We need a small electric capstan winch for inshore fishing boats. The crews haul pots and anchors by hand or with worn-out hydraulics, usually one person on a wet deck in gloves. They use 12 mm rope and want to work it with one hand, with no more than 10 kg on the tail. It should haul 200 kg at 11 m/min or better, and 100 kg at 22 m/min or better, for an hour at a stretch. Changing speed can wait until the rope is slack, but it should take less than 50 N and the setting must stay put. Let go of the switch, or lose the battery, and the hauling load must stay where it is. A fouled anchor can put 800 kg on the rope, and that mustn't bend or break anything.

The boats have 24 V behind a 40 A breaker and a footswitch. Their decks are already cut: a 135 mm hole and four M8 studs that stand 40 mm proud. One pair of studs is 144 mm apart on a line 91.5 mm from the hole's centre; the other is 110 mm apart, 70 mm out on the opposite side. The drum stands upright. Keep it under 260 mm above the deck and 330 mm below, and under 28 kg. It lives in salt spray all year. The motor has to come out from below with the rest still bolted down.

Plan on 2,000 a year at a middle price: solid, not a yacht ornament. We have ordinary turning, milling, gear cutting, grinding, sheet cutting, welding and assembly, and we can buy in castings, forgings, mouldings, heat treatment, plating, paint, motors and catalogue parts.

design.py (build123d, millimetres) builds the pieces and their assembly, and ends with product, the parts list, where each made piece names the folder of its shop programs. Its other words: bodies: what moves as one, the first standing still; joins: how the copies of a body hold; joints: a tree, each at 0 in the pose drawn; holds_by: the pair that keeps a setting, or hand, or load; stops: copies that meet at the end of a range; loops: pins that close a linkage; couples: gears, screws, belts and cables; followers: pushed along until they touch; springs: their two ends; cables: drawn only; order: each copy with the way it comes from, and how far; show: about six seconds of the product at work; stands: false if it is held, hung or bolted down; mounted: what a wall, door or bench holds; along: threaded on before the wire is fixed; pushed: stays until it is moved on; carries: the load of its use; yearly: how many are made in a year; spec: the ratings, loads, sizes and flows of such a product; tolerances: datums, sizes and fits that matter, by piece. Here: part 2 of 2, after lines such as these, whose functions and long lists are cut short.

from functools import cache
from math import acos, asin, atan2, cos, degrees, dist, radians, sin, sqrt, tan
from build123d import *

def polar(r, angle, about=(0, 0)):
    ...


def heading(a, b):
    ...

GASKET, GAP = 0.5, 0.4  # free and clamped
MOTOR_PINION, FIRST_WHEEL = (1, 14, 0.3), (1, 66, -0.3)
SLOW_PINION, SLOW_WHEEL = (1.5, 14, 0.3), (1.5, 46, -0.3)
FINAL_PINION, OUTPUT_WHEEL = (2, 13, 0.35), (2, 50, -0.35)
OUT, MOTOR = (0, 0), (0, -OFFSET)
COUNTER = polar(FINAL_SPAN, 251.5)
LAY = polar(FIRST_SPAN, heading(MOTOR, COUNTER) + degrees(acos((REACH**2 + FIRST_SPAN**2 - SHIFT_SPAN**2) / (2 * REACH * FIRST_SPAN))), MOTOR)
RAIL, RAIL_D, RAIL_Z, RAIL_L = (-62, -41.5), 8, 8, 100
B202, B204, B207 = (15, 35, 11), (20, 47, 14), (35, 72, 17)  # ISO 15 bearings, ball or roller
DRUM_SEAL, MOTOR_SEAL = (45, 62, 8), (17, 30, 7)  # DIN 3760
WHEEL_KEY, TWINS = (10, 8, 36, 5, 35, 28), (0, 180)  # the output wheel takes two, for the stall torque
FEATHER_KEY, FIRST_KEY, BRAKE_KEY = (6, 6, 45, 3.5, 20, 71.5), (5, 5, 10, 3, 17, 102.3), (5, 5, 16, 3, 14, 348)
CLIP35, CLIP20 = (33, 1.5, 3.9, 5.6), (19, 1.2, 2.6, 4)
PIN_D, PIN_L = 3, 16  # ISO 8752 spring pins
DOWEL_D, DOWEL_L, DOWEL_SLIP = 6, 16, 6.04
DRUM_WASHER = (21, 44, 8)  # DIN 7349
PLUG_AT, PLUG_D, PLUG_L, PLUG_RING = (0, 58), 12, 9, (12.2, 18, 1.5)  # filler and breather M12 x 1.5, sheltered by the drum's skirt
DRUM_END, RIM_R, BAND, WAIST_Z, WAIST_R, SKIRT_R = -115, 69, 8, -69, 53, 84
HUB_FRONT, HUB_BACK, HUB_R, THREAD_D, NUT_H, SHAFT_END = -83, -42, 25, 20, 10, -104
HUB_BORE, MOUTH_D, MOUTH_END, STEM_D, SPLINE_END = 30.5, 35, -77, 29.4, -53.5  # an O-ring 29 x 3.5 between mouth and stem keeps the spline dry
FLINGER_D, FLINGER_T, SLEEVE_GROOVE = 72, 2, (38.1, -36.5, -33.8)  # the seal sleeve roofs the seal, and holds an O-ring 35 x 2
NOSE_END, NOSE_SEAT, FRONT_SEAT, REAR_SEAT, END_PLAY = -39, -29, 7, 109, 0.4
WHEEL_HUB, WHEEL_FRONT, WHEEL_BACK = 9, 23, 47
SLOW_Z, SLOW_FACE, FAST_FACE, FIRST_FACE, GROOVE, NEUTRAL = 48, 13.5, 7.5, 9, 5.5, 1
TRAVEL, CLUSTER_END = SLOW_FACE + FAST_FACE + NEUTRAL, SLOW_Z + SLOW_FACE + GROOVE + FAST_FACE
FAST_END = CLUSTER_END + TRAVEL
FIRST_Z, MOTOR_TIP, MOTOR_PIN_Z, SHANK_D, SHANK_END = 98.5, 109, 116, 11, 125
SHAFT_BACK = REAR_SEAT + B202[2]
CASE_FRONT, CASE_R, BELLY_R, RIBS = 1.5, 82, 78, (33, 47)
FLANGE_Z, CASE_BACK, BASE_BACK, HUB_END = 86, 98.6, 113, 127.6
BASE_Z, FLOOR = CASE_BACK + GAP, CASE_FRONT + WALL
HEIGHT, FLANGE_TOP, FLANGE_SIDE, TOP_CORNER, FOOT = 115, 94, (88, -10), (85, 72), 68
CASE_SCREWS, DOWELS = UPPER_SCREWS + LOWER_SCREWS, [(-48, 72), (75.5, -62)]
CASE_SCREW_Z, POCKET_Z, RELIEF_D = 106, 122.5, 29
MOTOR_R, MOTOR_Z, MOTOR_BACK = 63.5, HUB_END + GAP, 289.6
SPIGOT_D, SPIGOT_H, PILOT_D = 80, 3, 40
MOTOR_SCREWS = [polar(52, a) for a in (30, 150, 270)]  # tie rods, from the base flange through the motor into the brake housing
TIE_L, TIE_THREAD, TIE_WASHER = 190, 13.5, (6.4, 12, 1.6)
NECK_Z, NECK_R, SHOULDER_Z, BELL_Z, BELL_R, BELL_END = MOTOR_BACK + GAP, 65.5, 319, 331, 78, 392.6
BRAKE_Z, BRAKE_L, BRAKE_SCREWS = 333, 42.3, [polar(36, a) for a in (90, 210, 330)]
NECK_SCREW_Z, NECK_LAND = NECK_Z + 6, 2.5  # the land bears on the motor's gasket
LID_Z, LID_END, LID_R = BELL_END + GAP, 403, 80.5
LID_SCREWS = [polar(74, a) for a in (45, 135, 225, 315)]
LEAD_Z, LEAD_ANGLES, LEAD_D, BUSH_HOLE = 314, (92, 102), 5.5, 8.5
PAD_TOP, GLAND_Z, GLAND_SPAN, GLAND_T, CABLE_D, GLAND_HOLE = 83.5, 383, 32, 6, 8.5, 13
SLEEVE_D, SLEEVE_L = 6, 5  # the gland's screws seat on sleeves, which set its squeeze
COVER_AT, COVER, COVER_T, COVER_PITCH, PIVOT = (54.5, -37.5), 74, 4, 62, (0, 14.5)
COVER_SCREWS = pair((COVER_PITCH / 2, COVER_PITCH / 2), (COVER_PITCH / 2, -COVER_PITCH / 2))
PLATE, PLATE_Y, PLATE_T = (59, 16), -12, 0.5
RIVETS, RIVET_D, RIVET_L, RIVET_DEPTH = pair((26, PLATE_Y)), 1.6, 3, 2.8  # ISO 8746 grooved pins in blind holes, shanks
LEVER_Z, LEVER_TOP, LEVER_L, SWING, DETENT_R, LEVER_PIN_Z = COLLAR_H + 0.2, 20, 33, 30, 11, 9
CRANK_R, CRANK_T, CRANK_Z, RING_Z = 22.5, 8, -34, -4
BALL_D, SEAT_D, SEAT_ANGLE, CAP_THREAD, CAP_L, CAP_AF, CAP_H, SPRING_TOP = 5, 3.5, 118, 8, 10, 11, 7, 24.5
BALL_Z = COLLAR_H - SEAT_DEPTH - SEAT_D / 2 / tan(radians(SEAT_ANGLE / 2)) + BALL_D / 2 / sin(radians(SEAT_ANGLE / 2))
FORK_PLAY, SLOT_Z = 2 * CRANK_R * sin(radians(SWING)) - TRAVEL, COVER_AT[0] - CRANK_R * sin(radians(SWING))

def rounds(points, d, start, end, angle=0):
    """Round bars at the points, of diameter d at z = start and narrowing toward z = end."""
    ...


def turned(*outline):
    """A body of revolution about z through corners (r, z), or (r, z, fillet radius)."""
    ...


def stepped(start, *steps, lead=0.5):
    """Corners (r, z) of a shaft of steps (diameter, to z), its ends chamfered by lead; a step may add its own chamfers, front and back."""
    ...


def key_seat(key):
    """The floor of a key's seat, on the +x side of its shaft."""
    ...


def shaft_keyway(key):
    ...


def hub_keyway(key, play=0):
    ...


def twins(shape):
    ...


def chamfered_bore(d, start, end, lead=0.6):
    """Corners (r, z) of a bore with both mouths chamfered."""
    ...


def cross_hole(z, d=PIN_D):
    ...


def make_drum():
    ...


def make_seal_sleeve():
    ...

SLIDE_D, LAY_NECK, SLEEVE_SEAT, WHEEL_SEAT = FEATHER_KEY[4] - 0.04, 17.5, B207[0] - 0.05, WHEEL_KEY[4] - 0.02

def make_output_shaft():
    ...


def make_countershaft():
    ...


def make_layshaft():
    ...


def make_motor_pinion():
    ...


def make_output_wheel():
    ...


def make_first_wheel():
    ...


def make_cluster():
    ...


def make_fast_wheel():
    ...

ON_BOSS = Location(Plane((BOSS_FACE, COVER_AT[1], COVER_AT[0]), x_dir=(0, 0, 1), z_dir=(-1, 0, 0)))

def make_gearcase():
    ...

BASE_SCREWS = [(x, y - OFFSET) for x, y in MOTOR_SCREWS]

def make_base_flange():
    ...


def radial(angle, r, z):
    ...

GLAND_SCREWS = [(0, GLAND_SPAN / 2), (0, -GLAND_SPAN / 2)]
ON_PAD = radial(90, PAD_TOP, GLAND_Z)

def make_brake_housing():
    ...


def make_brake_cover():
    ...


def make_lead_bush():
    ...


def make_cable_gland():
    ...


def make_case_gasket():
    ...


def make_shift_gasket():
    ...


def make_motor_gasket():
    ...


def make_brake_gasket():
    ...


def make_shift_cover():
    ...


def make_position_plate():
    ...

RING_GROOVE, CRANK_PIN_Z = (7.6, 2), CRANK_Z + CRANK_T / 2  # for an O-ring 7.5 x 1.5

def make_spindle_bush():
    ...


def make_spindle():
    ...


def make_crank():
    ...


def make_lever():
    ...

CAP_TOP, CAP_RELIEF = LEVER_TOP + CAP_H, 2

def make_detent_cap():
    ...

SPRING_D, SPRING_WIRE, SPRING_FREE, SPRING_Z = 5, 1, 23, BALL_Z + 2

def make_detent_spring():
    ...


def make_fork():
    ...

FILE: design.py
# ---- Bought parts

def make_motor_body():
    with BuildPart() as body:
        add(turned((8.55, MOTOR_Z + SPIGOT_H), (SPIGOT_D / 2, MOTOR_Z + SPIGOT_H), (SPIGOT_D / 2, MOTOR_Z), (MOTOR_R, MOTOR_Z), (MOTOR_R, MOTOR_BACK), (38, MOTOR_BACK),
                   (38, SHOULDER_Z, 3), (PILOT_D / 2 - 0.02, SHOULDER_Z), (PILOT_D / 2 - 0.02, BRAKE_Z - 1), (8.55, BRAKE_Z - 1)))  # end shields
        add(rounds(MOTOR_SCREWS, 6.6, MOTOR_Z, MOTOR_BACK), mode=Mode.SUBTRACT)
    return body.part

def make_motor_shaft():
    with BuildPart() as shaft:
        add(turned(*stepped(MOTOR_TIP, (MOTOR_SEAL[0], BRAKE_Z - 1), (BRAKE_KEY[4], BRAKE_Z + 25), lead=1)))
        add([turned(*chamfered_bore(SHANK_D, MOTOR_TIP, SHANK_END + 2)), cross_hole(MOTOR_PIN_Z), shaft_keyway(BRAKE_KEY)], mode=Mode.SUBTRACT)
    return shaft.part


def make_brake_body():
    with BuildPart() as body:
        add([rounds([OUT], 87, 0, 6), rounds(BRAKE_SCREWS, 8, 6, 17.2), rounds([OUT], 87, 17.2, BRAKE_L)])
        add([rounds([OUT], 25, 0, BRAKE_L), rounds(BRAKE_SCREWS, 4.3, 0, BRAKE_L)], mode=Mode.SUBTRACT)
    return body.part


def make_brake_plate():
    return rounds([OUT], 86, 12, 17) - rounds([OUT], 25, 12, 17) - rounds(BRAKE_SCREWS, 8.4, 12, 17)


def make_brake_rotor():
    r = BRAKE_KEY[4] / 2
    return turned((r, 6), (31, 6), (31, 12), (12, 12), (12, 24), (r, 24)) - Pos(0, 0, -BRAKE_Z) * hub_keyway(BRAKE_KEY)


def make_bearing(size, rib=0):
    """Inner ring, and outer ring with its balls or rollers; type NJ has a rib at the back of its inner ring, which the rollers' ends run on."""
    bore, outside, width = size
    race = bore + 0.32 * (outside - bore)
    r, out = bore / 2, outside / 2
    inner = turned((r + 0.6, 0), (race / 2, 0), (race / 2, width), (r + 0.6, width), (r, width - 0.6), (r, 0.6))
    outer = turned((race / 2 + 0.25, 0), (out - 0.3, 0), (out, 0.3), (out, width - 0.3), (out - 0.3, width), (race / 2 + 0.25, width))
    if rib:
        inner += Pos(0, 0, width - rib) * make_washer(race - 1, race + rib, rib)
        outer -= rounds([OUT], race + rib + 0.5, width - rib - 0.05, width)
    return inner, outer


def make_seal(size):
    r, out, w = size[0] / 2, size[1] / 2, size[2]
    return turned((r + 1.5, 0), (out - 0.5, 0), (out, 0.7), (out, w), (out - 1.8, w), (out - 1.8, 2), (r + 2.2, 2), (r + 2.2, w - 0.4), (r + 1.6, w - 0.4), (r, 5), (r + 1.4, 2))


def make_key(key):
    with BuildPart() as bar:
        with BuildSketch():
            SlotOverall(key[2], key[0])
        extrude(amount=key[1])
    return bar.part


def make_circlip(clip):
    groove, thick, width, lug = clip
    with BuildPart() as ring:
        with BuildSketch():
            with Locations((0, 0.2 * width)):
                Circle(groove / 2 + 0.8 * width)
            Rectangle(3 * lug, groove, align=(Align.CENTER, Align.MAX))
            Circle(groove / 2 + lug, mode=Mode.INTERSECT)
            Circle(groove / 2, mode=Mode.SUBTRACT)
            Rectangle(0.9 * lug, groove, align=(Align.CENTER, Align.MAX), mode=Mode.SUBTRACT)
        extrude(amount=thick)
    return ring.part


def make_socket_screw(d, length, head, key):
    with BuildPart() as screw:
        add(turned(*stepped(-length, (d, 0), (head, d))))
        with BuildSketch(Plane.XY.offset(d)):
            RegularPolygon(key / 2, 6, major_radius=False)
        extrude(amount=-0.55 * d, mode=Mode.SUBTRACT)
    return screw.part


def make_pan_screw(length):
    with BuildPart() as screw:
        add(turned((0, -length), (2, -length), (2, 0), (4, 0), (4, 3.1, 1.7), (0, 3.1)))
        with Locations((0, 0, 3.1)):
            for turn in (0, 90):
                Box(4.4, 1, 4, rotation=(0, 0, turn), mode=Mode.SUBTRACT)
    return screw.part


def make_nut(d, flats, height):
    r, corner, chamfer = flats / 2, 0.58 * flats, 0.06 * flats
    with BuildPart() as nut:
        with BuildSketch():
            RegularPolygon(r, 6, major_radius=False)
        extrude(amount=height)
        add(turned((d / 2, 0), (r, 0), (corner, chamfer), (corner, height - chamfer), (r, height), (d / 2, height)), mode=Mode.INTERSECT)
    return nut.part


def make_breather():
    with BuildPart() as plug:
        with BuildSketch():
            RegularPolygon(8.5, 6, major_radius=False)
        extrude(amount=-5)
        add(turned(*stepped(-10, (14, 0), (PLUG_D, PLUG_L), lead=1)))
        add(rounds([OUT], 4, PLUG_L, -7), mode=Mode.SUBTRACT)
    return plug.part


def make_washer(bore, outside, thick):
    return rounds([OUT], outside, 0, thick) - rounds([OUT], bore, 0, thick)


def make_dowel(d, length):
    return turned(*stepped(0, (d, length), lead=d / 10))


def make_spring_pin():
    return Pos(0, 0, -PIN_L / 2) * make_washer(PIN_D - 1.2, PIN_D, PIN_L) - Pos(0, -PIN_D / 2) * Box(0.36, PIN_D, PIN_L)


def make_rivet():
    r = RIVET_D / 2 + 0.04  # over its ridges
    return turned((0, 1), (1.4, 1, 0.9), (1.4, 0), (r, 0), (r, 0.5 - RIVET_L), (r - 0.2, -RIVET_L), (0, -RIVET_L))


MOTOR_LUG, BRAKE_LUG = (8.4, 12.5, 2, 27, 6.8, 4.8, 9), (4.3, 8, 0.8, 16, 3.2, 1.6, 5)  # the brake's is DIN 46234 4-1, for its cores of 0.75 mm2


def make_ring_terminal(hole, width, thick, length, tube, bore, barrel):
    mouth = length - width / 2 - barrel
    with BuildPart() as lug:
        with BuildSketch():
            Circle(width / 2)
            Rectangle(mouth + 1, 0.9 * tube, align=(Align.MIN, Align.CENTER))
            Circle(hole / 2, mode=Mode.SUBTRACT)
        extrude(amount=thick)
        with BuildSketch(Plane.YZ.offset(mouth)):
            with Locations((0, tube / 2)):
                Circle(tube / 2)
                Circle(bore / 2, mode=Mode.SUBTRACT)
        extrude(amount=barrel)
    return lug.part


# ---- Places

def on(at, z=0, turn=0):
    """On the axis through at, z along it."""
    return Location(Plane((z, at[0], HEIGHT + at[1]), x_dir=(0, 1, 0), z_dir=(1, 0, 0))) * Rot(0, 0, turn)


def point(place, *at):
    return list((place * Pos(at)).position)


def meshed(gear, at, turn, mate, mate_at):
    """How far the mate is turned, so that a gap meets the gear's tooth."""
    line = heading(at, mate_at)
    return line + 180 + (180 - gear[1] * (turn - line)) / mate[1]


PHASE = 180 / (SLOW_PINION[1] + SLOW_WHEEL[1])  # both speeds are ready to mesh
LAY_TURN, COUNTER_TURN = heading(LAY, COUNTER) + PHASE, heading(COUNTER, LAY) + PHASE
LAY_AT, COUNTER_AT, CASE_AT, MOTOR_AT = on(LAY, 0, LAY_TURN), on(COUNTER, 0, COUNTER_TURN), on(OUT), on(MOTOR)
ROTOR_AT = on(MOTOR, 0, meshed(FIRST_WHEEL, LAY, LAY_TURN, MOTOR_PINION, MOTOR))
DRUM_AT = on(OUT, 0, meshed(FINAL_PINION, COUNTER, COUNTER_TURN, OUTPUT_WHEEL, OUT))
COVER_ON = CASE_AT * ON_BOSS * Pos(0, 0, GAP + COVER_T)
LEVER_AT = COVER_ON * Pos(PIVOT) * Rot(0, 0, -SWING)
DETENT_AT, GLAND_AT = LEVER_AT * Pos(0, DETENT_R), MOTOR_AT * ON_PAD * Pos(0, 0, (SLEEVE_L - GLAND_T) / 2)
SLEEVES_AT = [MOTOR_AT * ON_PAD * Pos(p) for p in GLAND_SCREWS]
BUSHES_AT = [MOTOR_AT * radial(a, NECK_R, LEAD_Z) for a in LEAD_ANGLES]
LUGS_AT, BRAKE_LUGS_AT = ([Pos(x, 190, 0) * Rot(0, 0, -90) for x in xs] for xs in ((315, 345), (372, 394)))
FLIP, ACROSS, SUNK = Rot(180, 0, 0), Rot(0, 90, 0), (GAP - GASKET) / 2
SMALL_BEARINGS = [on(LAY, FRONT_SEAT), on(LAY, REAR_SEAT), on(COUNTER, REAR_SEAT)]

if __name__ == "__main__":
    m6, m5, m4 = make_socket_screw(6, 20, 10, 5), make_socket_screw(5, 16, 8.5, 4), make_socket_screw(4, 50, 7, 3)
    small, rear, middle, large = make_bearing(B202), make_bearing(B202, 2.5), make_bearing(B204, 3), make_bearing(B207, 3.5)
    pan, pin, dowel, bush, motor_gasket = make_pan_screw(20), make_spring_pin(), make_dowel(DOWEL_D, DOWEL_L), make_lead_bush(), make_motor_gasket()
    assembly = Compound(children=[
        CASE_AT * make_gearcase(),  # Gearcase-1
        CASE_AT * make_base_flange(),  # Base flange-1
        on(OUT, CASE_BACK + SUNK) * make_case_gasket(),  # Case gasket-1
        *[on(p, CASE_BACK - 8) * dowel for p in DOWELS],  # Dowel
        LEVER_AT * Pos(0, -CRANK_R, CRANK_Z + CRANK_T - DOWEL_L) * dowel,  # Dowel-3
        *[on(p, CASE_SCREW_Z) * m6 for p in CASE_SCREWS],  # Screw M6
        *[on(p, HUB_END - TIE_THREAD + 0.5) * FLIP * turned(*stepped(-TIE_L, (6, 0), lead=0.6)) for p in BASE_SCREWS],  # Tie rod
        *[on(p, NECK_SCREW_Z) * make_washer(*TIE_WASHER) for p in BASE_SCREWS],  # Washer M6
        *[on(p, NECK_SCREW_Z + TIE_WASHER[2]) * make_nut(6, 10, 5.2) for p in BASE_SCREWS],  # Nut M6
        on(PLUG_AT, CASE_FRONT - PLUG_RING[2]) * make_washer(*PLUG_RING),  # Plug ring-1
        on(PLUG_AT, CASE_FRONT - PLUG_RING[2]) * make_breather(),  # Breather plug-1
        DRUM_AT * make_drum(),  # Drum-1
        DRUM_AT * make_output_shaft(),  # Output shaft-1
        DRUM_AT * make_output_wheel(),  # Output wheel-1
        DRUM_AT * make_seal_sleeve(),  # Seal sleeve-1
        on(OUT, sum(SLEEVE_GROOVE[1:]) / 2) * Torus((SLEEVE_GROOVE[0] + SLEEVE_SEAT) / 4, 1),  # Sleeve O-ring-1

        on(OUT, MOUTH_END - 2.2) * Torus((MOUTH_D + STEM_D) / 4, 1.75),  # Hub O-ring-1
        *[DRUM_AT * key for key in twins(key_seat(WHEEL_KEY).location * make_key(WHEEL_KEY))],  # Wheel key
        DRUM_AT * Pos(0, 0, WHEEL_BACK) * make_circlip(CLIP35),  # Wheel circlip-1
        on(OUT, HUB_FRONT - DRUM_WASHER[2]) * make_washer(*DRUM_WASHER),  # Drum washer-1
        on(OUT, HUB_FRONT - DRUM_WASHER[2] - NUT_H, 20) * make_nut(THREAD_D, 30, NUT_H),  # Drum nut-1
        on(OUT, NOSE_END) * make_seal(DRUM_SEAL),  # Drum seal-1
        on(MOTOR, HUB_END + SPIGOT_H) * FLIP * make_seal(MOTOR_SEAL),  # Motor seal-1
        on(OUT, NOSE_SEAT) * large[0],  # Bearing NJ207 inner-1
        on(OUT, NOSE_SEAT) * large[1],  # Bearing NJ207 outer-1
        on(COUNTER, FRONT_SEAT) * middle[0],  # Bearing NJ204 inner-1
        on(COUNTER, FRONT_SEAT) * middle[1],  # Bearing NJ204 outer-1
        on(OUT, SHAFT_BACK) * FLIP * rear[0],  # Bearing NJ202 inner-1
        on(OUT, SHAFT_BACK) * FLIP * rear[1],  # Bearing NJ202 outer-1
        *[place * small[0] for place in SMALL_BEARINGS],  # Bearing 6202 inner
        *[place * small[1] for place in SMALL_BEARINGS],  # Bearing 6202 outer
        COUNTER_AT * make_countershaft(),  # Countershaft-1
        COUNTER_AT * make_cluster(),  # Cluster-1
        COUNTER_AT * make_fast_wheel(),  # Fast wheel-1
        COUNTER_AT * key_seat(FEATHER_KEY).location * make_key(FEATHER_KEY),  # Feather key-1
        COUNTER_AT * Pos(0, 0, FAST_END + 0.1) * make_circlip(CLIP20),  # Cluster circlip-1
        LAY_AT * make_layshaft(),  # Layshaft-1
        LAY_AT * make_first_wheel(),  # First wheel-1
        LAY_AT * key_seat(FIRST_KEY).location * make_key(FIRST_KEY),  # First key-1
        ROTOR_AT * make_motor_pinion(),  # Motor pinion-1
        ROTOR_AT * Pos(0, 0, MOTOR_PIN_Z) * ACROSS * pin,  # Spring pin-1
        *[LEVER_AT * Pos(0, 0, z) * ACROSS * pin for z in (CRANK_PIN_Z, LEVER_PIN_Z)],  # Spring pin
        MOTOR_AT * make_motor_body(),  # Motor body-1
        ROTOR_AT * make_motor_shaft(),  # Motor shaft-1
        *[on(MOTOR, z + SUNK) * motor_gasket for z in (HUB_END, MOTOR_BACK)],  # Motor gasket
        MOTOR_AT * make_brake_housing(),  # Brake housing-1
        on(MOTOR, BRAKE_Z) * make_brake_body(),  # Brake body-1
        on(MOTOR, BRAKE_Z) * make_brake_plate(),  # Brake plate-1
        ROTOR_AT * Pos(0, 0, BRAKE_Z) * make_brake_rotor(),  # Brake rotor-1
        ROTOR_AT * key_seat(BRAKE_KEY).location * make_key(BRAKE_KEY),  # Brake key-1
        *[MOTOR_AT * Pos(*p, BRAKE_Z + BRAKE_L) * m4 for p in BRAKE_SCREWS],  # Brake screw
        on(MOTOR, BELL_END + SUNK) * make_brake_gasket(),  # Brake gasket-1
        MOTOR_AT * make_brake_cover(),  # Brake cover-1
        *[MOTOR_AT * Pos(*p, LID_END) * pan for p in LID_SCREWS],  # Screw M4
        *[place * bush for place in BUSHES_AT],  # Lead bush
        GLAND_AT * make_cable_gland(),  # Cable gland-1
        *[place * make_washer(4.2, SLEEVE_D, SLEEVE_L) for place in SLEEVES_AT],  # Gland sleeve
        *[place * Pos(0, 0, SLEEVE_L) * make_pan_screw(12) for place in SLEEVES_AT],  # Gland screw
        *[place * make_ring_terminal(*MOTOR_LUG) for place in LUGS_AT],  # Ring terminal
        *[place * make_ring_terminal(*BRAKE_LUG) for place in BRAKE_LUGS_AT],  # Brake terminal
        on(RAIL, RAIL_Z) * make_dowel(RAIL_D, RAIL_L),  # Fork rail-1
        on(RAIL) * make_fork(),  # Fork-1
        CASE_AT * ON_BOSS * Pos(0, 0, SUNK) * make_shift_gasket(),  # Shift gasket-1
        COVER_ON * make_shift_cover(),  # Shift cover-1
        *[COVER_ON * Pos(p) * make_washer(5.3, 10, 1) for p in COVER_SCREWS],  # Washer M5
        *[COVER_ON * Pos(*p, 1) * m5 for p in COVER_SCREWS],  # Screw M5
        COVER_ON * make_position_plate(),  # Position plate-1
        *[COVER_ON * Pos(*p, PLATE_T) * make_rivet() for p in RIVETS],  # Rivet
        COVER_ON * Pos(PIVOT) * make_spindle_bush(),  # Spindle bush-1
        LEVER_AT * make_spindle(),  # Spindle-1
        LEVER_AT * Pos(0, 0, RING_Z) * Torus(4.5, 0.75),  # O-ring-1
        LEVER_AT * make_crank(),  # Crank-1
        LEVER_AT * make_lever(),  # Lever-1
        DETENT_AT * Pos(0, 0, BALL_Z) * Sphere(BALL_D / 2),  # Detent ball-1
        DETENT_AT * Pos(0, 0, SPRING_Z) * make_detent_spring(),  # Detent spring-1
        DETENT_AT * make_detent_cap(),  # Detent cap-1
    ])


def made(material, finish):
    return {"material": material, "finish": finish}


def bought(name, finish="bright steel", **more):
    return {"bought": name, "finish": finish, **more}


def copies(name, *numbers):
    return [f"{name}-{n}" for n in numbers]


def bearing(size, n=1):
    return [f"Bearing {size} inner-{n}", f"Bearing {size} outer-{n}"]


def put(names, way=None, travel=0):
    step = {"put": [names] if isinstance(names, str) else names}
    return {**step, "from": way, "travel": travel} if way else step


def toward(place, *way):
    return [a - b for a, b in zip(point(place, *way), point(place, 0, 0, 0))]


def put_twins(key):
    return [put(f"{key}-{n}", toward(DRUM_AT, *polar(1, turn), 0), 15) for n, turn in enumerate(TWINS, 1)]


def hinge(name, at, **more):
    return {"name": name, "type": "hinge", "on": "frame", "moves": name, "at": point(on(at), 0, 0, 0), "axis": AFT, **more}


def seat(at, z, d, size="H7", position=0.04):
    return {"at": [*at, z], "d": d, "size": size, "position": position}


def cable(d, finish, *through):
    return {"d": d, "finish": finish, "through": [["frame", at, way] for at, way in through]}


AFT, FORE, NEAR, UP, DOWN = [1, 0, 0], [-1, 0, 0], [0, -1, 0], [0, 0, 1], [0, 0, -1]
GEAR_STEEL, STAINLESS = made("case-hardening steel 16MnCr5", "steel"), made("stainless steel 316", "polished stainless steel")
WHITE, RUBBER = made("aluminium A380", "white paint"), made("rubber CR", "#c8c6bc plastic")
FIBRE = made("card", "#c8c6bc plastic")  # oil- and waterproof jointing of nitrile-bonded fibre, for the joints that carry load
MADE = {"Drum": made("aluminium A356", "cast aluminium"),  # heat treated to T6
        "Gearcase": made("aluminium A380", "#14285a paint"),
        "Base flange": {**WHITE, "threads": [{"male": False, "d": 6, "pitch": 1, "from": [*p, HUB_END], "to": [*p, HUB_END - TIE_THREAD]} for p in BASE_SCREWS]},
        "Brake housing": WHITE, "Brake cover": WHITE,
        "Output shaft": {**made("stainless steel 420", "stainless steel"),
                         "threads": [{"male": True, "d": THREAD_D, "pitch": 1.5, "from": [0, 0, SHAFT_END], "to": [0, 0, HUB_FRONT - 2]}]},
        "Output wheel": GEAR_STEEL, "Countershaft": GEAR_STEEL, "Cluster": GEAR_STEEL, "Fast wheel": GEAR_STEEL,
        "Layshaft": GEAR_STEEL, "First wheel": GEAR_STEEL, "Motor pinion": GEAR_STEEL, "Seal sleeve": made("stainless steel 316", "chrome"),
        "Fork": made("phosphor bronze", "bronze"), "Crank": made("stainless steel 304", "stainless steel"), "Spindle": made("phosphor bronze", "bronze"),
        "Shift cover": STAINLESS, "Spindle bush": STAINLESS, "Position plate": made("stainless steel 316", "#b5a48c steel"),
        "Lever": {**STAINLESS, "threads": [{"male": False, "d": CAP_THREAD, "pitch": 1, "from": [0, DETENT_R, LEVER_TOP], "to": [0, DETENT_R, LEVER_TOP - CAP_L - 1.5]}]},
        "Detent cap": {**made("brass C360", "brass"), "threads": [{"male": True, "d": CAP_THREAD, "pitch": 1, "from": [0, 0, LEVER_TOP - CAP_L], "to": [0, 0, LEVER_TOP - CAP_RELIEF]}]},
        "Detent spring": made("stainless steel 304", "stainless steel"),
        "Case gasket": FIBRE, "Shift gasket": RUBBER, "Motor gasket": FIBRE, "Brake gasket": RUBBER,
        "Lead bush": made("rubber EPDM", "#ecebe4 plastic"), "Cable gland": made("rubber EPDM", "black rubber")}
MOTOR_NAME = "permanent-magnet DC motor 24 V 550 W 2000 rpm, 127 mm, suppressed (chokes and capacitors), bored drive end, brake tail, holes for tie rods"
BRAKE_NAME = "spring-applied brake 4 N m, 24 V, bore 14, 87 x 42.3, flange"
A4 = {"finish": "stainless steel", "material": "stainless steel 316"}
LEADS = [cable(LEAD_D, "black rubber", (point(MOTOR_AT * radial(a, 38, LEAD_Z), 0, 0, 0), toward(bush, 0, 0, 1)), (point(bush, 0, 0, 16), toward(bush, 0, 0, 1)),
               ([LEAD_Z - 3, 25 + spread, 187], [-0.1, 1, 0]), ([LEAD_Z - 8, 102 + spread, 120], [0, 0.5, -1]), (point(lug, 45, 0, 10), [0, 1, -0.6]), (point(lug, 14, 0, 3.4), [0, 1, 0]))
         for a, bush, lug, spread in zip(LEAD_ANGLES, BUSHES_AT, LUGS_AT, (0, -8))]
SPLICE, SHEATH_END = [GLAND_Z, 98, 30], ([GLAND_Z, 18, 198], [0, 1, 0.5])
CASE_SEATS = [seat(OUT, NOSE_SEAT + 8, B207[1]), seat(COUNTER, FRONT_SEAT + 5, B204[1]), seat(LAY, FRONT_SEAT + 5, B202[1]), seat(OUT, NOSE_END + 5, DRUM_SEAL[1], "H8")]
BASE_SEATS = [*[seat(at, REAR_SEAT + 5, B202[1]) for at in (OUT, COUNTER, LAY)],
              seat(MOTOR, HUB_END, MOTOR_SEAL[1], "H8", 0.08), seat(MOTOR, HUB_END + SPIGOT_H / 2, SPIGOT_D - 0.04, "h7", 0.08)]

product = {
    "name": "Two-speed 24 V marine capstan winch with brake",
    "yearly": 2000,
    "pieces": {
        **{name: {"folder": name.lower().replace(" ", "_"), **piece} for name, piece in MADE.items()},
        "Motor body": bought(MOTOR_NAME, "white paint", material="steel", grams=11600),
        "Motor shaft": bought(MOTOR_NAME, material="steel C45", grams=415),
        "Brake body": bought(BRAKE_NAME, "zinc steel", material="mild steel S235", grams=876),
        "Brake plate": bought(BRAKE_NAME, "nitrided grey steel", material="mild steel S235", grams=207),
        "Brake rotor": bought(BRAKE_NAME, "black linings", material="steel hub, aluminium disc with linings", grams=80),
        **{f"Bearing 6202 {ring}": bought("BEARING 6202") for ring in ("inner", "outer")},
        **{f"Bearing {name} {ring}": bought("cylindrical roller bearing {}, {} x {} x {}".format(name, *size), material="bearing steel 100Cr6", grams=round(share * grams))
           for name, size, grams in (("NJ207", B207, 310), ("NJ204", B204, 110), ("NJ202", B202, 48))
           for ring, share in (("inner", 0.3), ("outer", 0.7))},
        "Drum seal": bought("rotary shaft seal 45 x 62 x 8, type AS, nbr", "black rubber", material="rubber", grams=25),
        "Motor seal": bought("rotary shaft seal 17 x 30 x 7, type A, nbr", "black rubber", material="rubber", grams=7),  # the 17 mm rubber bung that closes it while the motor is out lies loose in the box and is no piece here
        **{name: bought("parallel key DIN6885 A {} x {} x {}, steel C45".format(*key), material="steel C45") for name, key in (
            ("Wheel key", WHEEL_KEY), ("Feather key", FEATHER_KEY), ("First key", FIRST_KEY), ("Brake key", BRAKE_KEY))},
        "Hub O-ring": bought("ORING 29x3.5", "black rubber"), "Sleeve O-ring": bought("ORING 35x2", "black rubber"),
        "Breather plug": bought("breather plug M12x1.5 with one-way valve, stainless A4", **A4, threads=[{"male": True, "d": PLUG_D, "pitch": 1.5, "from": [0, 0, 0], "to": [0, 0, PLUG_L]}]),
        "Plug ring": bought("flat sealing ring DIN 7603 12 x 18 x 1.5, aluminium", "aluminium", material="aluminium 1050-H14"),
        "Wheel circlip": bought("shaft circlip DIN 471 35 x 1.5, groove 33 x 1.6", "blackened spring steel", material="spring steel", flexible=True),
        "Cluster circlip": bought("shaft circlip DIN 471 20 x 1.2, groove 19 x 1.3", "blackened spring steel", material="spring steel", flexible=True),
        "Spring pin": bought("slotted spring pin ISO 8752 3 x 16, stainless", "stainless steel", material="stainless spring steel 301", flexible=True),
        # The drum's nut (120 N m), the detent cap and every other thread go in with medium thread lock, which is no piece here
        "Drum nut": bought("ISO4035 M20x1.5", **A4), "Drum washer": bought("thick washer DIN 7349 21 x 44 x 8, stainless A4", **A4), "Washer M5": bought("ISO7089 M5", **A4),
        "Screw M6": bought("ISO4762 M6x20", **A4), "Screw M5": bought("ISO4762 M5x16", **A4), "Screw M4": bought("ISO7045 M4x20", **A4),
        "Tie rod": bought(f"ROD M6x{TIE_L}", **A4), "Washer M6": bought("ISO7089 M6", **A4), "Nut M6": bought("ISO4032 M6", **A4),
        "Brake screw": bought("ISO4762 M4x50"), "Dowel": bought("ISO2338 6x16"), "Fork rail": bought("ISO2338 8x100"),
        "Gland screw": bought("ISO7045 M4x12", **A4), "Gland sleeve": bought("spacer sleeve 4.2 x 6 x 5, stainless A4", **A4),
        "Rivet": bought("grooved pin 1.6 x 3, round head, stainless A4, ISO 8746", **A4), "O-ring": bought("ORING 7.5x1.5", "black rubber"),
        "Detent ball": bought("BALL 5", "stainless steel", material="stainless steel 420"),  # hardened; the cap packs it in waterproof grease
        # The boat supplies the 40 A breaker and the footswitch's contactor; a second pole of it feeds the brake through a 2 A fuse and a varistor
        "Ring terminal": bought("bare ring terminal 10 mm2, M8", "tin", material="copper, tinned", grams=3.4),
        "Brake terminal": bought("crimp ring terminal DIN 46234 4-1, M4, 0.5-1 mm2, uninsulated", "tin", material="copper, tinned", grams=0.6)},
    "bodies": {
        "frame": [],
        "motor": ["Motor shaft-1", "Motor pinion-1", "Spring pin-1", "Brake rotor-1", "Brake key-1"],
        "layshaft": ["Layshaft-1", "First wheel-1", "First key-1", *copies("Bearing 6202 inner", 1, 2)],
        "countershaft": ["Countershaft-1", "Feather key-1", "Cluster circlip-1", "Bearing NJ204 inner-1", "Bearing 6202 inner-3"],
        "cluster": ["Cluster-1", "Fast wheel-1"],
        "drum": ["Drum-1", "Output shaft-1", "Output wheel-1", *copies("Wheel key", 1, 2), "Wheel circlip-1", "Drum washer-1", "Drum nut-1",
                 "Seal sleeve-1", "Sleeve O-ring-1", "Hub O-ring-1", "Bearing NJ207 inner-1", "Bearing NJ202 inner-1"],
        "lever": ["Lever-1", "Spindle-1", "O-ring-1", "Crank-1", "Dowel-3", *copies("Spring pin", 2, 3), "Detent cap-1", "Detent spring-1"],
        "ball": ["Detent ball-1"], "fork": ["Fork-1"], "brake": ["Brake plate-1"]},
    "joins": [[a, b, "press"] for a, b in (
        ("Bearing NJ207 inner-1", "Output shaft-1"), ("Bearing NJ204 inner-1", "Countershaft-1"), ("Bearing 6202 inner-1", "Layshaft-1"),
        ("Bearing NJ202 inner-1", "Output shaft-1"), ("Bearing 6202 inner-3", "Countershaft-1"), ("Bearing 6202 inner-2", "Layshaft-1"),
        ("Drum seal-1", "Gearcase-1"), ("Motor seal-1", "Base flange-1"), ("Dowel-1", "Gearcase-1"), ("Dowel-2", "Gearcase-1"), ("Dowel-3", "Crank-1"),
        ("First wheel-1", "Layshaft-1"), ("Spindle bush-1", "Shift cover-1"), ("Rivet-1", "Shift cover-1"), ("Rivet-2", "Shift cover-1"),
        ("Spring pin-1", "Motor shaft-1"), ("Spring pin-2", "Crank-1"), ("Spring pin-3", "Lever-1"))] + [
        ["Spindle bush-1", "Shift cover-1", "weld"],  # a TIG seal weld inside; bore and detent seats are cut after it
        ["Fast wheel-1", "Cluster-1", "weld"],  # TIG, in the groove of their chamfers; the two are then bored, broached, hardened and ground as one
        ["Cluster circlip-1", "Countershaft-1", "snap"],
        *[[bush, "Brake housing-1", "snap"] for bush in copies("Lead bush", 1, 2)]],
    "joints": [
        # The brake holds 4040 N on the rope in the slow speed and 1980 N in the fast, 1.4 times their working pulls of 2750 and 1370 N.
        # Its springs and coil, and the motor's own bearings, are inside the bought units
        hinge("motor", MOTOR, holds_by=["Brake rotor-1", "Brake plate-1"]), hinge("layshaft", LAY), hinge("countershaft", COUNTER), hinge("drum", OUT),
        {"name": "lever", "type": "hinge", "on": "frame", "moves": "lever", "at": point(LEVER_AT, 0, 0, 0), "axis": NEAR, "range": [0, 2 * SWING], "holds_by": ["Detent ball-1", "Spindle bush-1"]},
        {"name": "ball", "type": "slide", "on": "lever", "moves": "ball", "at": point(DETENT_AT, 0, 0, BALL_Z), "axis": NEAR, "range": [0, 1]},
        {"name": "fork", "type": "slide", "on": "frame", "moves": "fork", "at": point(on(RAIL), 0, 0, SLOT_Z), "axis": AFT, "range": [0, TRAVEL + FORK_PLAY]},
        {"name": "cluster", "type": "slide", "on": "countershaft", "moves": "cluster", "at": point(COUNTER_AT, 0, 0, SLOW_Z), "axis": AFT, "range": [0, TRAVEL + 0.1]},
        {"name": "brake", "type": "slide", "on": "frame", "moves": "brake", "at": point(MOTOR_AT, 0, 0, BRAKE_Z), "axis": AFT, "range": [0, 0.2]}],
    "loops": [{"type": "slot", "between": ["fork", "lever"], "at": point(LEVER_AT, 0, -CRANK_R, CRANK_Z - 6), "axis": NEAR, "along": UP}],
    "couples": [
        {"follows": "layshaft", "drive": "motor", "ratio": -MOTOR_PINION[1] / FIRST_WHEEL[1], "between": ["First wheel-1", "Motor pinion-1"]},
        # The slow speed, 59.6 : 1 in all; with the lever over, the fast pair meshes in its place and gives 29.2 : 1
        {"follows": "countershaft", "drive": "layshaft", "ratio": -SLOW_PINION[1] / SLOW_WHEEL[1], "between": ["Cluster-1", "Layshaft-1"]},
        {"follows": "drum", "drive": "countershaft", "ratio": -FINAL_PINION[1] / OUTPUT_WHEEL[1], "between": ["Output wheel-1", "Countershaft-1"]}],
    "followers": [{"joint": "cluster", "between": ["Cluster-1", "Fork-1"], "pushed": True},
                  {"joint": "ball", "between": ["Detent ball-1", "Spindle bush-1"], "toward": -1}],
    "stops": [{"joint": "lever", "at": 0, "between": ["Cluster-1", "Countershaft-1"]}, {"joint": "lever", "at": 2 * SWING, "between": ["Cluster-1", "Cluster circlip-1"]}],
    "springs": [{"copy": "Detent spring-1", "from": ["ball", point(DETENT_AT, 0, 0, SPRING_Z)], "to": ["lever", point(DETENT_AT, 0, 0, SPRING_TOP)]}],
    "cables": [
        *LEADS,
        cable(CABLE_D, "black rubber", (point(MOTOR_AT, 0, 43.5, BRAKE_Z + 25), UP), (point(GLAND_AT, 0, 0, -8), UP), (point(GLAND_AT, 0, 0, 11), UP), SHEATH_END),
        cable(CABLE_D - 2, "black rubber", SHEATH_END, ([GLAND_Z, 38, 201], [0, 1, -0.2]), ([GLAND_Z, 88, 135], [0, 0.3, -1]), (SPLICE, DOWN)),
        *[cable(2, finish, (SPLICE, DOWN), (point(lug, 9, 0, BRAKE_LUG[4] / 2), [0, 1, 0])) for lug, finish in zip(BRAKE_LUGS_AT, ("black rubber", "red rubber"))]],
    "order": [
        put("Gearcase-1"), put("Drum seal-1", FORE, 20), put(copies("Dowel", 1, 2), AFT, 20),

        # Each bearing is pressed onto its shaft by its inner ring; the three shafts, laid in mesh, slide into the case by hand
        {"group": "output", "steps": [put("Output shaft-1"), *put_twins("Wheel key"), put("Output wheel-1", AFT, 120), put("Wheel circlip-1", AFT, 90),
                                      put(bearing("NJ207"), FORE, 110), put(bearing("NJ202"), AFT, 20)]},
        {"group": "cluster", "steps": [put("Cluster-1"), put("Fast wheel-1", AFT, 20)]},
        {"group": "counter", "steps": [put("Countershaft-1"), put("Feather key-1", toward(COUNTER_AT, 1, 0, 0), 15), put("@cluster", AFT, 90), put("Cluster circlip-1", AFT, 40),
                                       put(bearing("NJ204"), FORE, 20), put(bearing(6202, 3), AFT, 20), put("Fork-1", [0, *polar(1, heading(COUNTER, RAIL))], 50)]},
        {"group": "lay", "steps": [put("Layshaft-1"), put("First key-1", toward(LAY_AT, 1, 0, 0), 15), put("First wheel-1", AFT, 40),
                                   put(bearing(6202), FORE, 20), put(bearing(6202, 2), AFT, 20)]},
        {"group": "gears", "steps": [put("@counter"), put("@lay", [0, *polar(1, heading(COUNTER, LAY))], 60), put("@output", [0, *polar(1, heading(COUNTER, OUT))], 60)]},
        put("@gears", AFT, 230), put("Fork rail-1", AFT, 120), put("Case gasket-1", AFT, 40),
        {"group": "base", "steps": [put("Base flange-1"), put("Motor seal-1", AFT, 20)]},
        put("@base", AFT, 50), put(copies("Screw M6", 1, 2, 3, 4), AFT, 30),
        {"group": "spindle", "steps": [put("Spindle-1"), put("O-ring-1", NEAR, 30), put("Crank-1", [0, 1, 0], 20), put("Spring pin-2", toward(LEVER_AT, 1, 0, 0), 25), put("Dowel-3", [0, 1, 0], 20)]},
        {"group": "shift", "steps": [put("Shift cover-1"), put("Spindle bush-1", NEAR, 40), put("Position plate-1", NEAR, 10), put(copies("Rivet", 1, 2), NEAR, 10),
                                     put("@spindle", [0, 1, 0], 60), put("Lever-1", NEAR, 30), put("Spring pin-3", toward(LEVER_AT, 1, 0, 0), 25),
                                     put("Detent ball-1", NEAR, 30), put("Detent spring-1", NEAR, 30), put("Detent cap-1", NEAR, 20)]},
        put("Shift gasket-1", NEAR, 10), put("@shift", NEAR, 60), put(copies("Washer M5", 1, 2, 3, 4), NEAR, 10), put(copies("Screw M5", 1, 2, 3, 4), NEAR, 25),
        {"group": "motor", "steps": [put(["Motor body-1", "Motor shaft-1"]), put("Motor pinion-1", FORE, 30), put("Spring pin-1", toward(ROTOR_AT, 1, 0, 0), 25)]},
        put(copies("Tie rod", 1, 2, 3), AFT, 30), put("Motor gasket-1", AFT, 210), put("@motor", AFT, 210), put("Motor gasket-2", AFT, 80), put("Brake housing-1", AFT, 80),
        put(copies("Washer M6", 1, 2, 3), AFT, 110), put(copies("Nut M6", 1, 2, 3), AFT, 110),
        *[put(f"Lead bush-{n + 1}", toward(place, 0, 0, 1), 20) for n, place in enumerate(BUSHES_AT)],
        put("Brake key-1", toward(ROTOR_AT, 1, 0, 0), 10), put(["Brake body-1", "Brake plate-1", "Brake rotor-1"], AFT, 80), put(copies("Brake screw", 1, 2, 3), AFT, 80),
        put("Cable gland-1", UP, 20), put(copies("Gland sleeve", 1, 2), UP, 15), put(copies("Gland screw", 1, 2), UP, 25),
        put("Brake gasket-1", AFT, 10), put("Brake cover-1", AFT, 20), put(copies("Screw M4", 1, 2, 3, 4), AFT, 25), put(copies("Ring terminal", 1, 2) + copies("Brake terminal", 1, 2), UP, 20),
        # Upright, the case takes 1.7 l of semi-fluid grease, up to the front bearings of layshaft and countershaft; the nose and the spline are packed with stiff grease
        put("Plug ring-1", FORE, 20), put("Breather plug-1", FORE, 30),
        {"group": "sleeve", "steps": [put("Seal sleeve-1"), put("Sleeve O-ring-1", AFT, 15)]},
        put("@sleeve", FORE, 90), put("Drum-1", FORE, 120), put("Hub O-ring-1", FORE, 40), put("Drum washer-1", FORE, 35), put("Drum nut-1", FORE, 30)],
    "show": [{"move": {"lever": 2 * SWING}, "seconds": 0.8}, {"move": {"lever": 0}, "seconds": 0.8}, {"move": {"brake": 0.2}, "seconds": 0.2},
             {"move": {"motor": 21600}, "seconds": 4, "steady": True}, {"move": {"brake": 0}, "seconds": 0.2}],
    "carries": [{"on": ["Drum-1"], "newtons": 2750, "way": NEAR}],  # the slow speed's working pull, which may come from any side
    "tolerances": {name: {"general": "ISO 2768-mK", "datums": [[0, CASE_R - 1, face], *[[*at, face + into] for at in DOWELS]],
                          "features": [*[{"at": [*at, face + into], "size": [0, 0.012], "position": 0.03} for at in DOWELS], *seats]}
                   for name, face, into, seats in (("Gearcase", CASE_BACK, -4, CASE_SEATS), ("Base flange", BASE_Z, 4, BASE_SEATS))},
    # In use it is upright on the deck, on four studs through both flanges. The deck's hole is 135 across and takes the base flange's hub:
    # motor and brake slide off their tie rods as one, and go back on from below
    "stands": False, "mounted": ["Base flange-1"],
    "spec": {"volts": 24, "watts": 744, "grams": 24000, "rpm": 2000, "use": "boat deck, outdoor, salt water",
             "loads": [{"joint": "drum", "newton_metres": 580}, {"on": "Drum-1", "newtons": 9810, "way": NEAR, "at": point(CASE_AT, 0, 0, WAIST_Z)}]},  # the most pull, 1000 kgf at stall
}
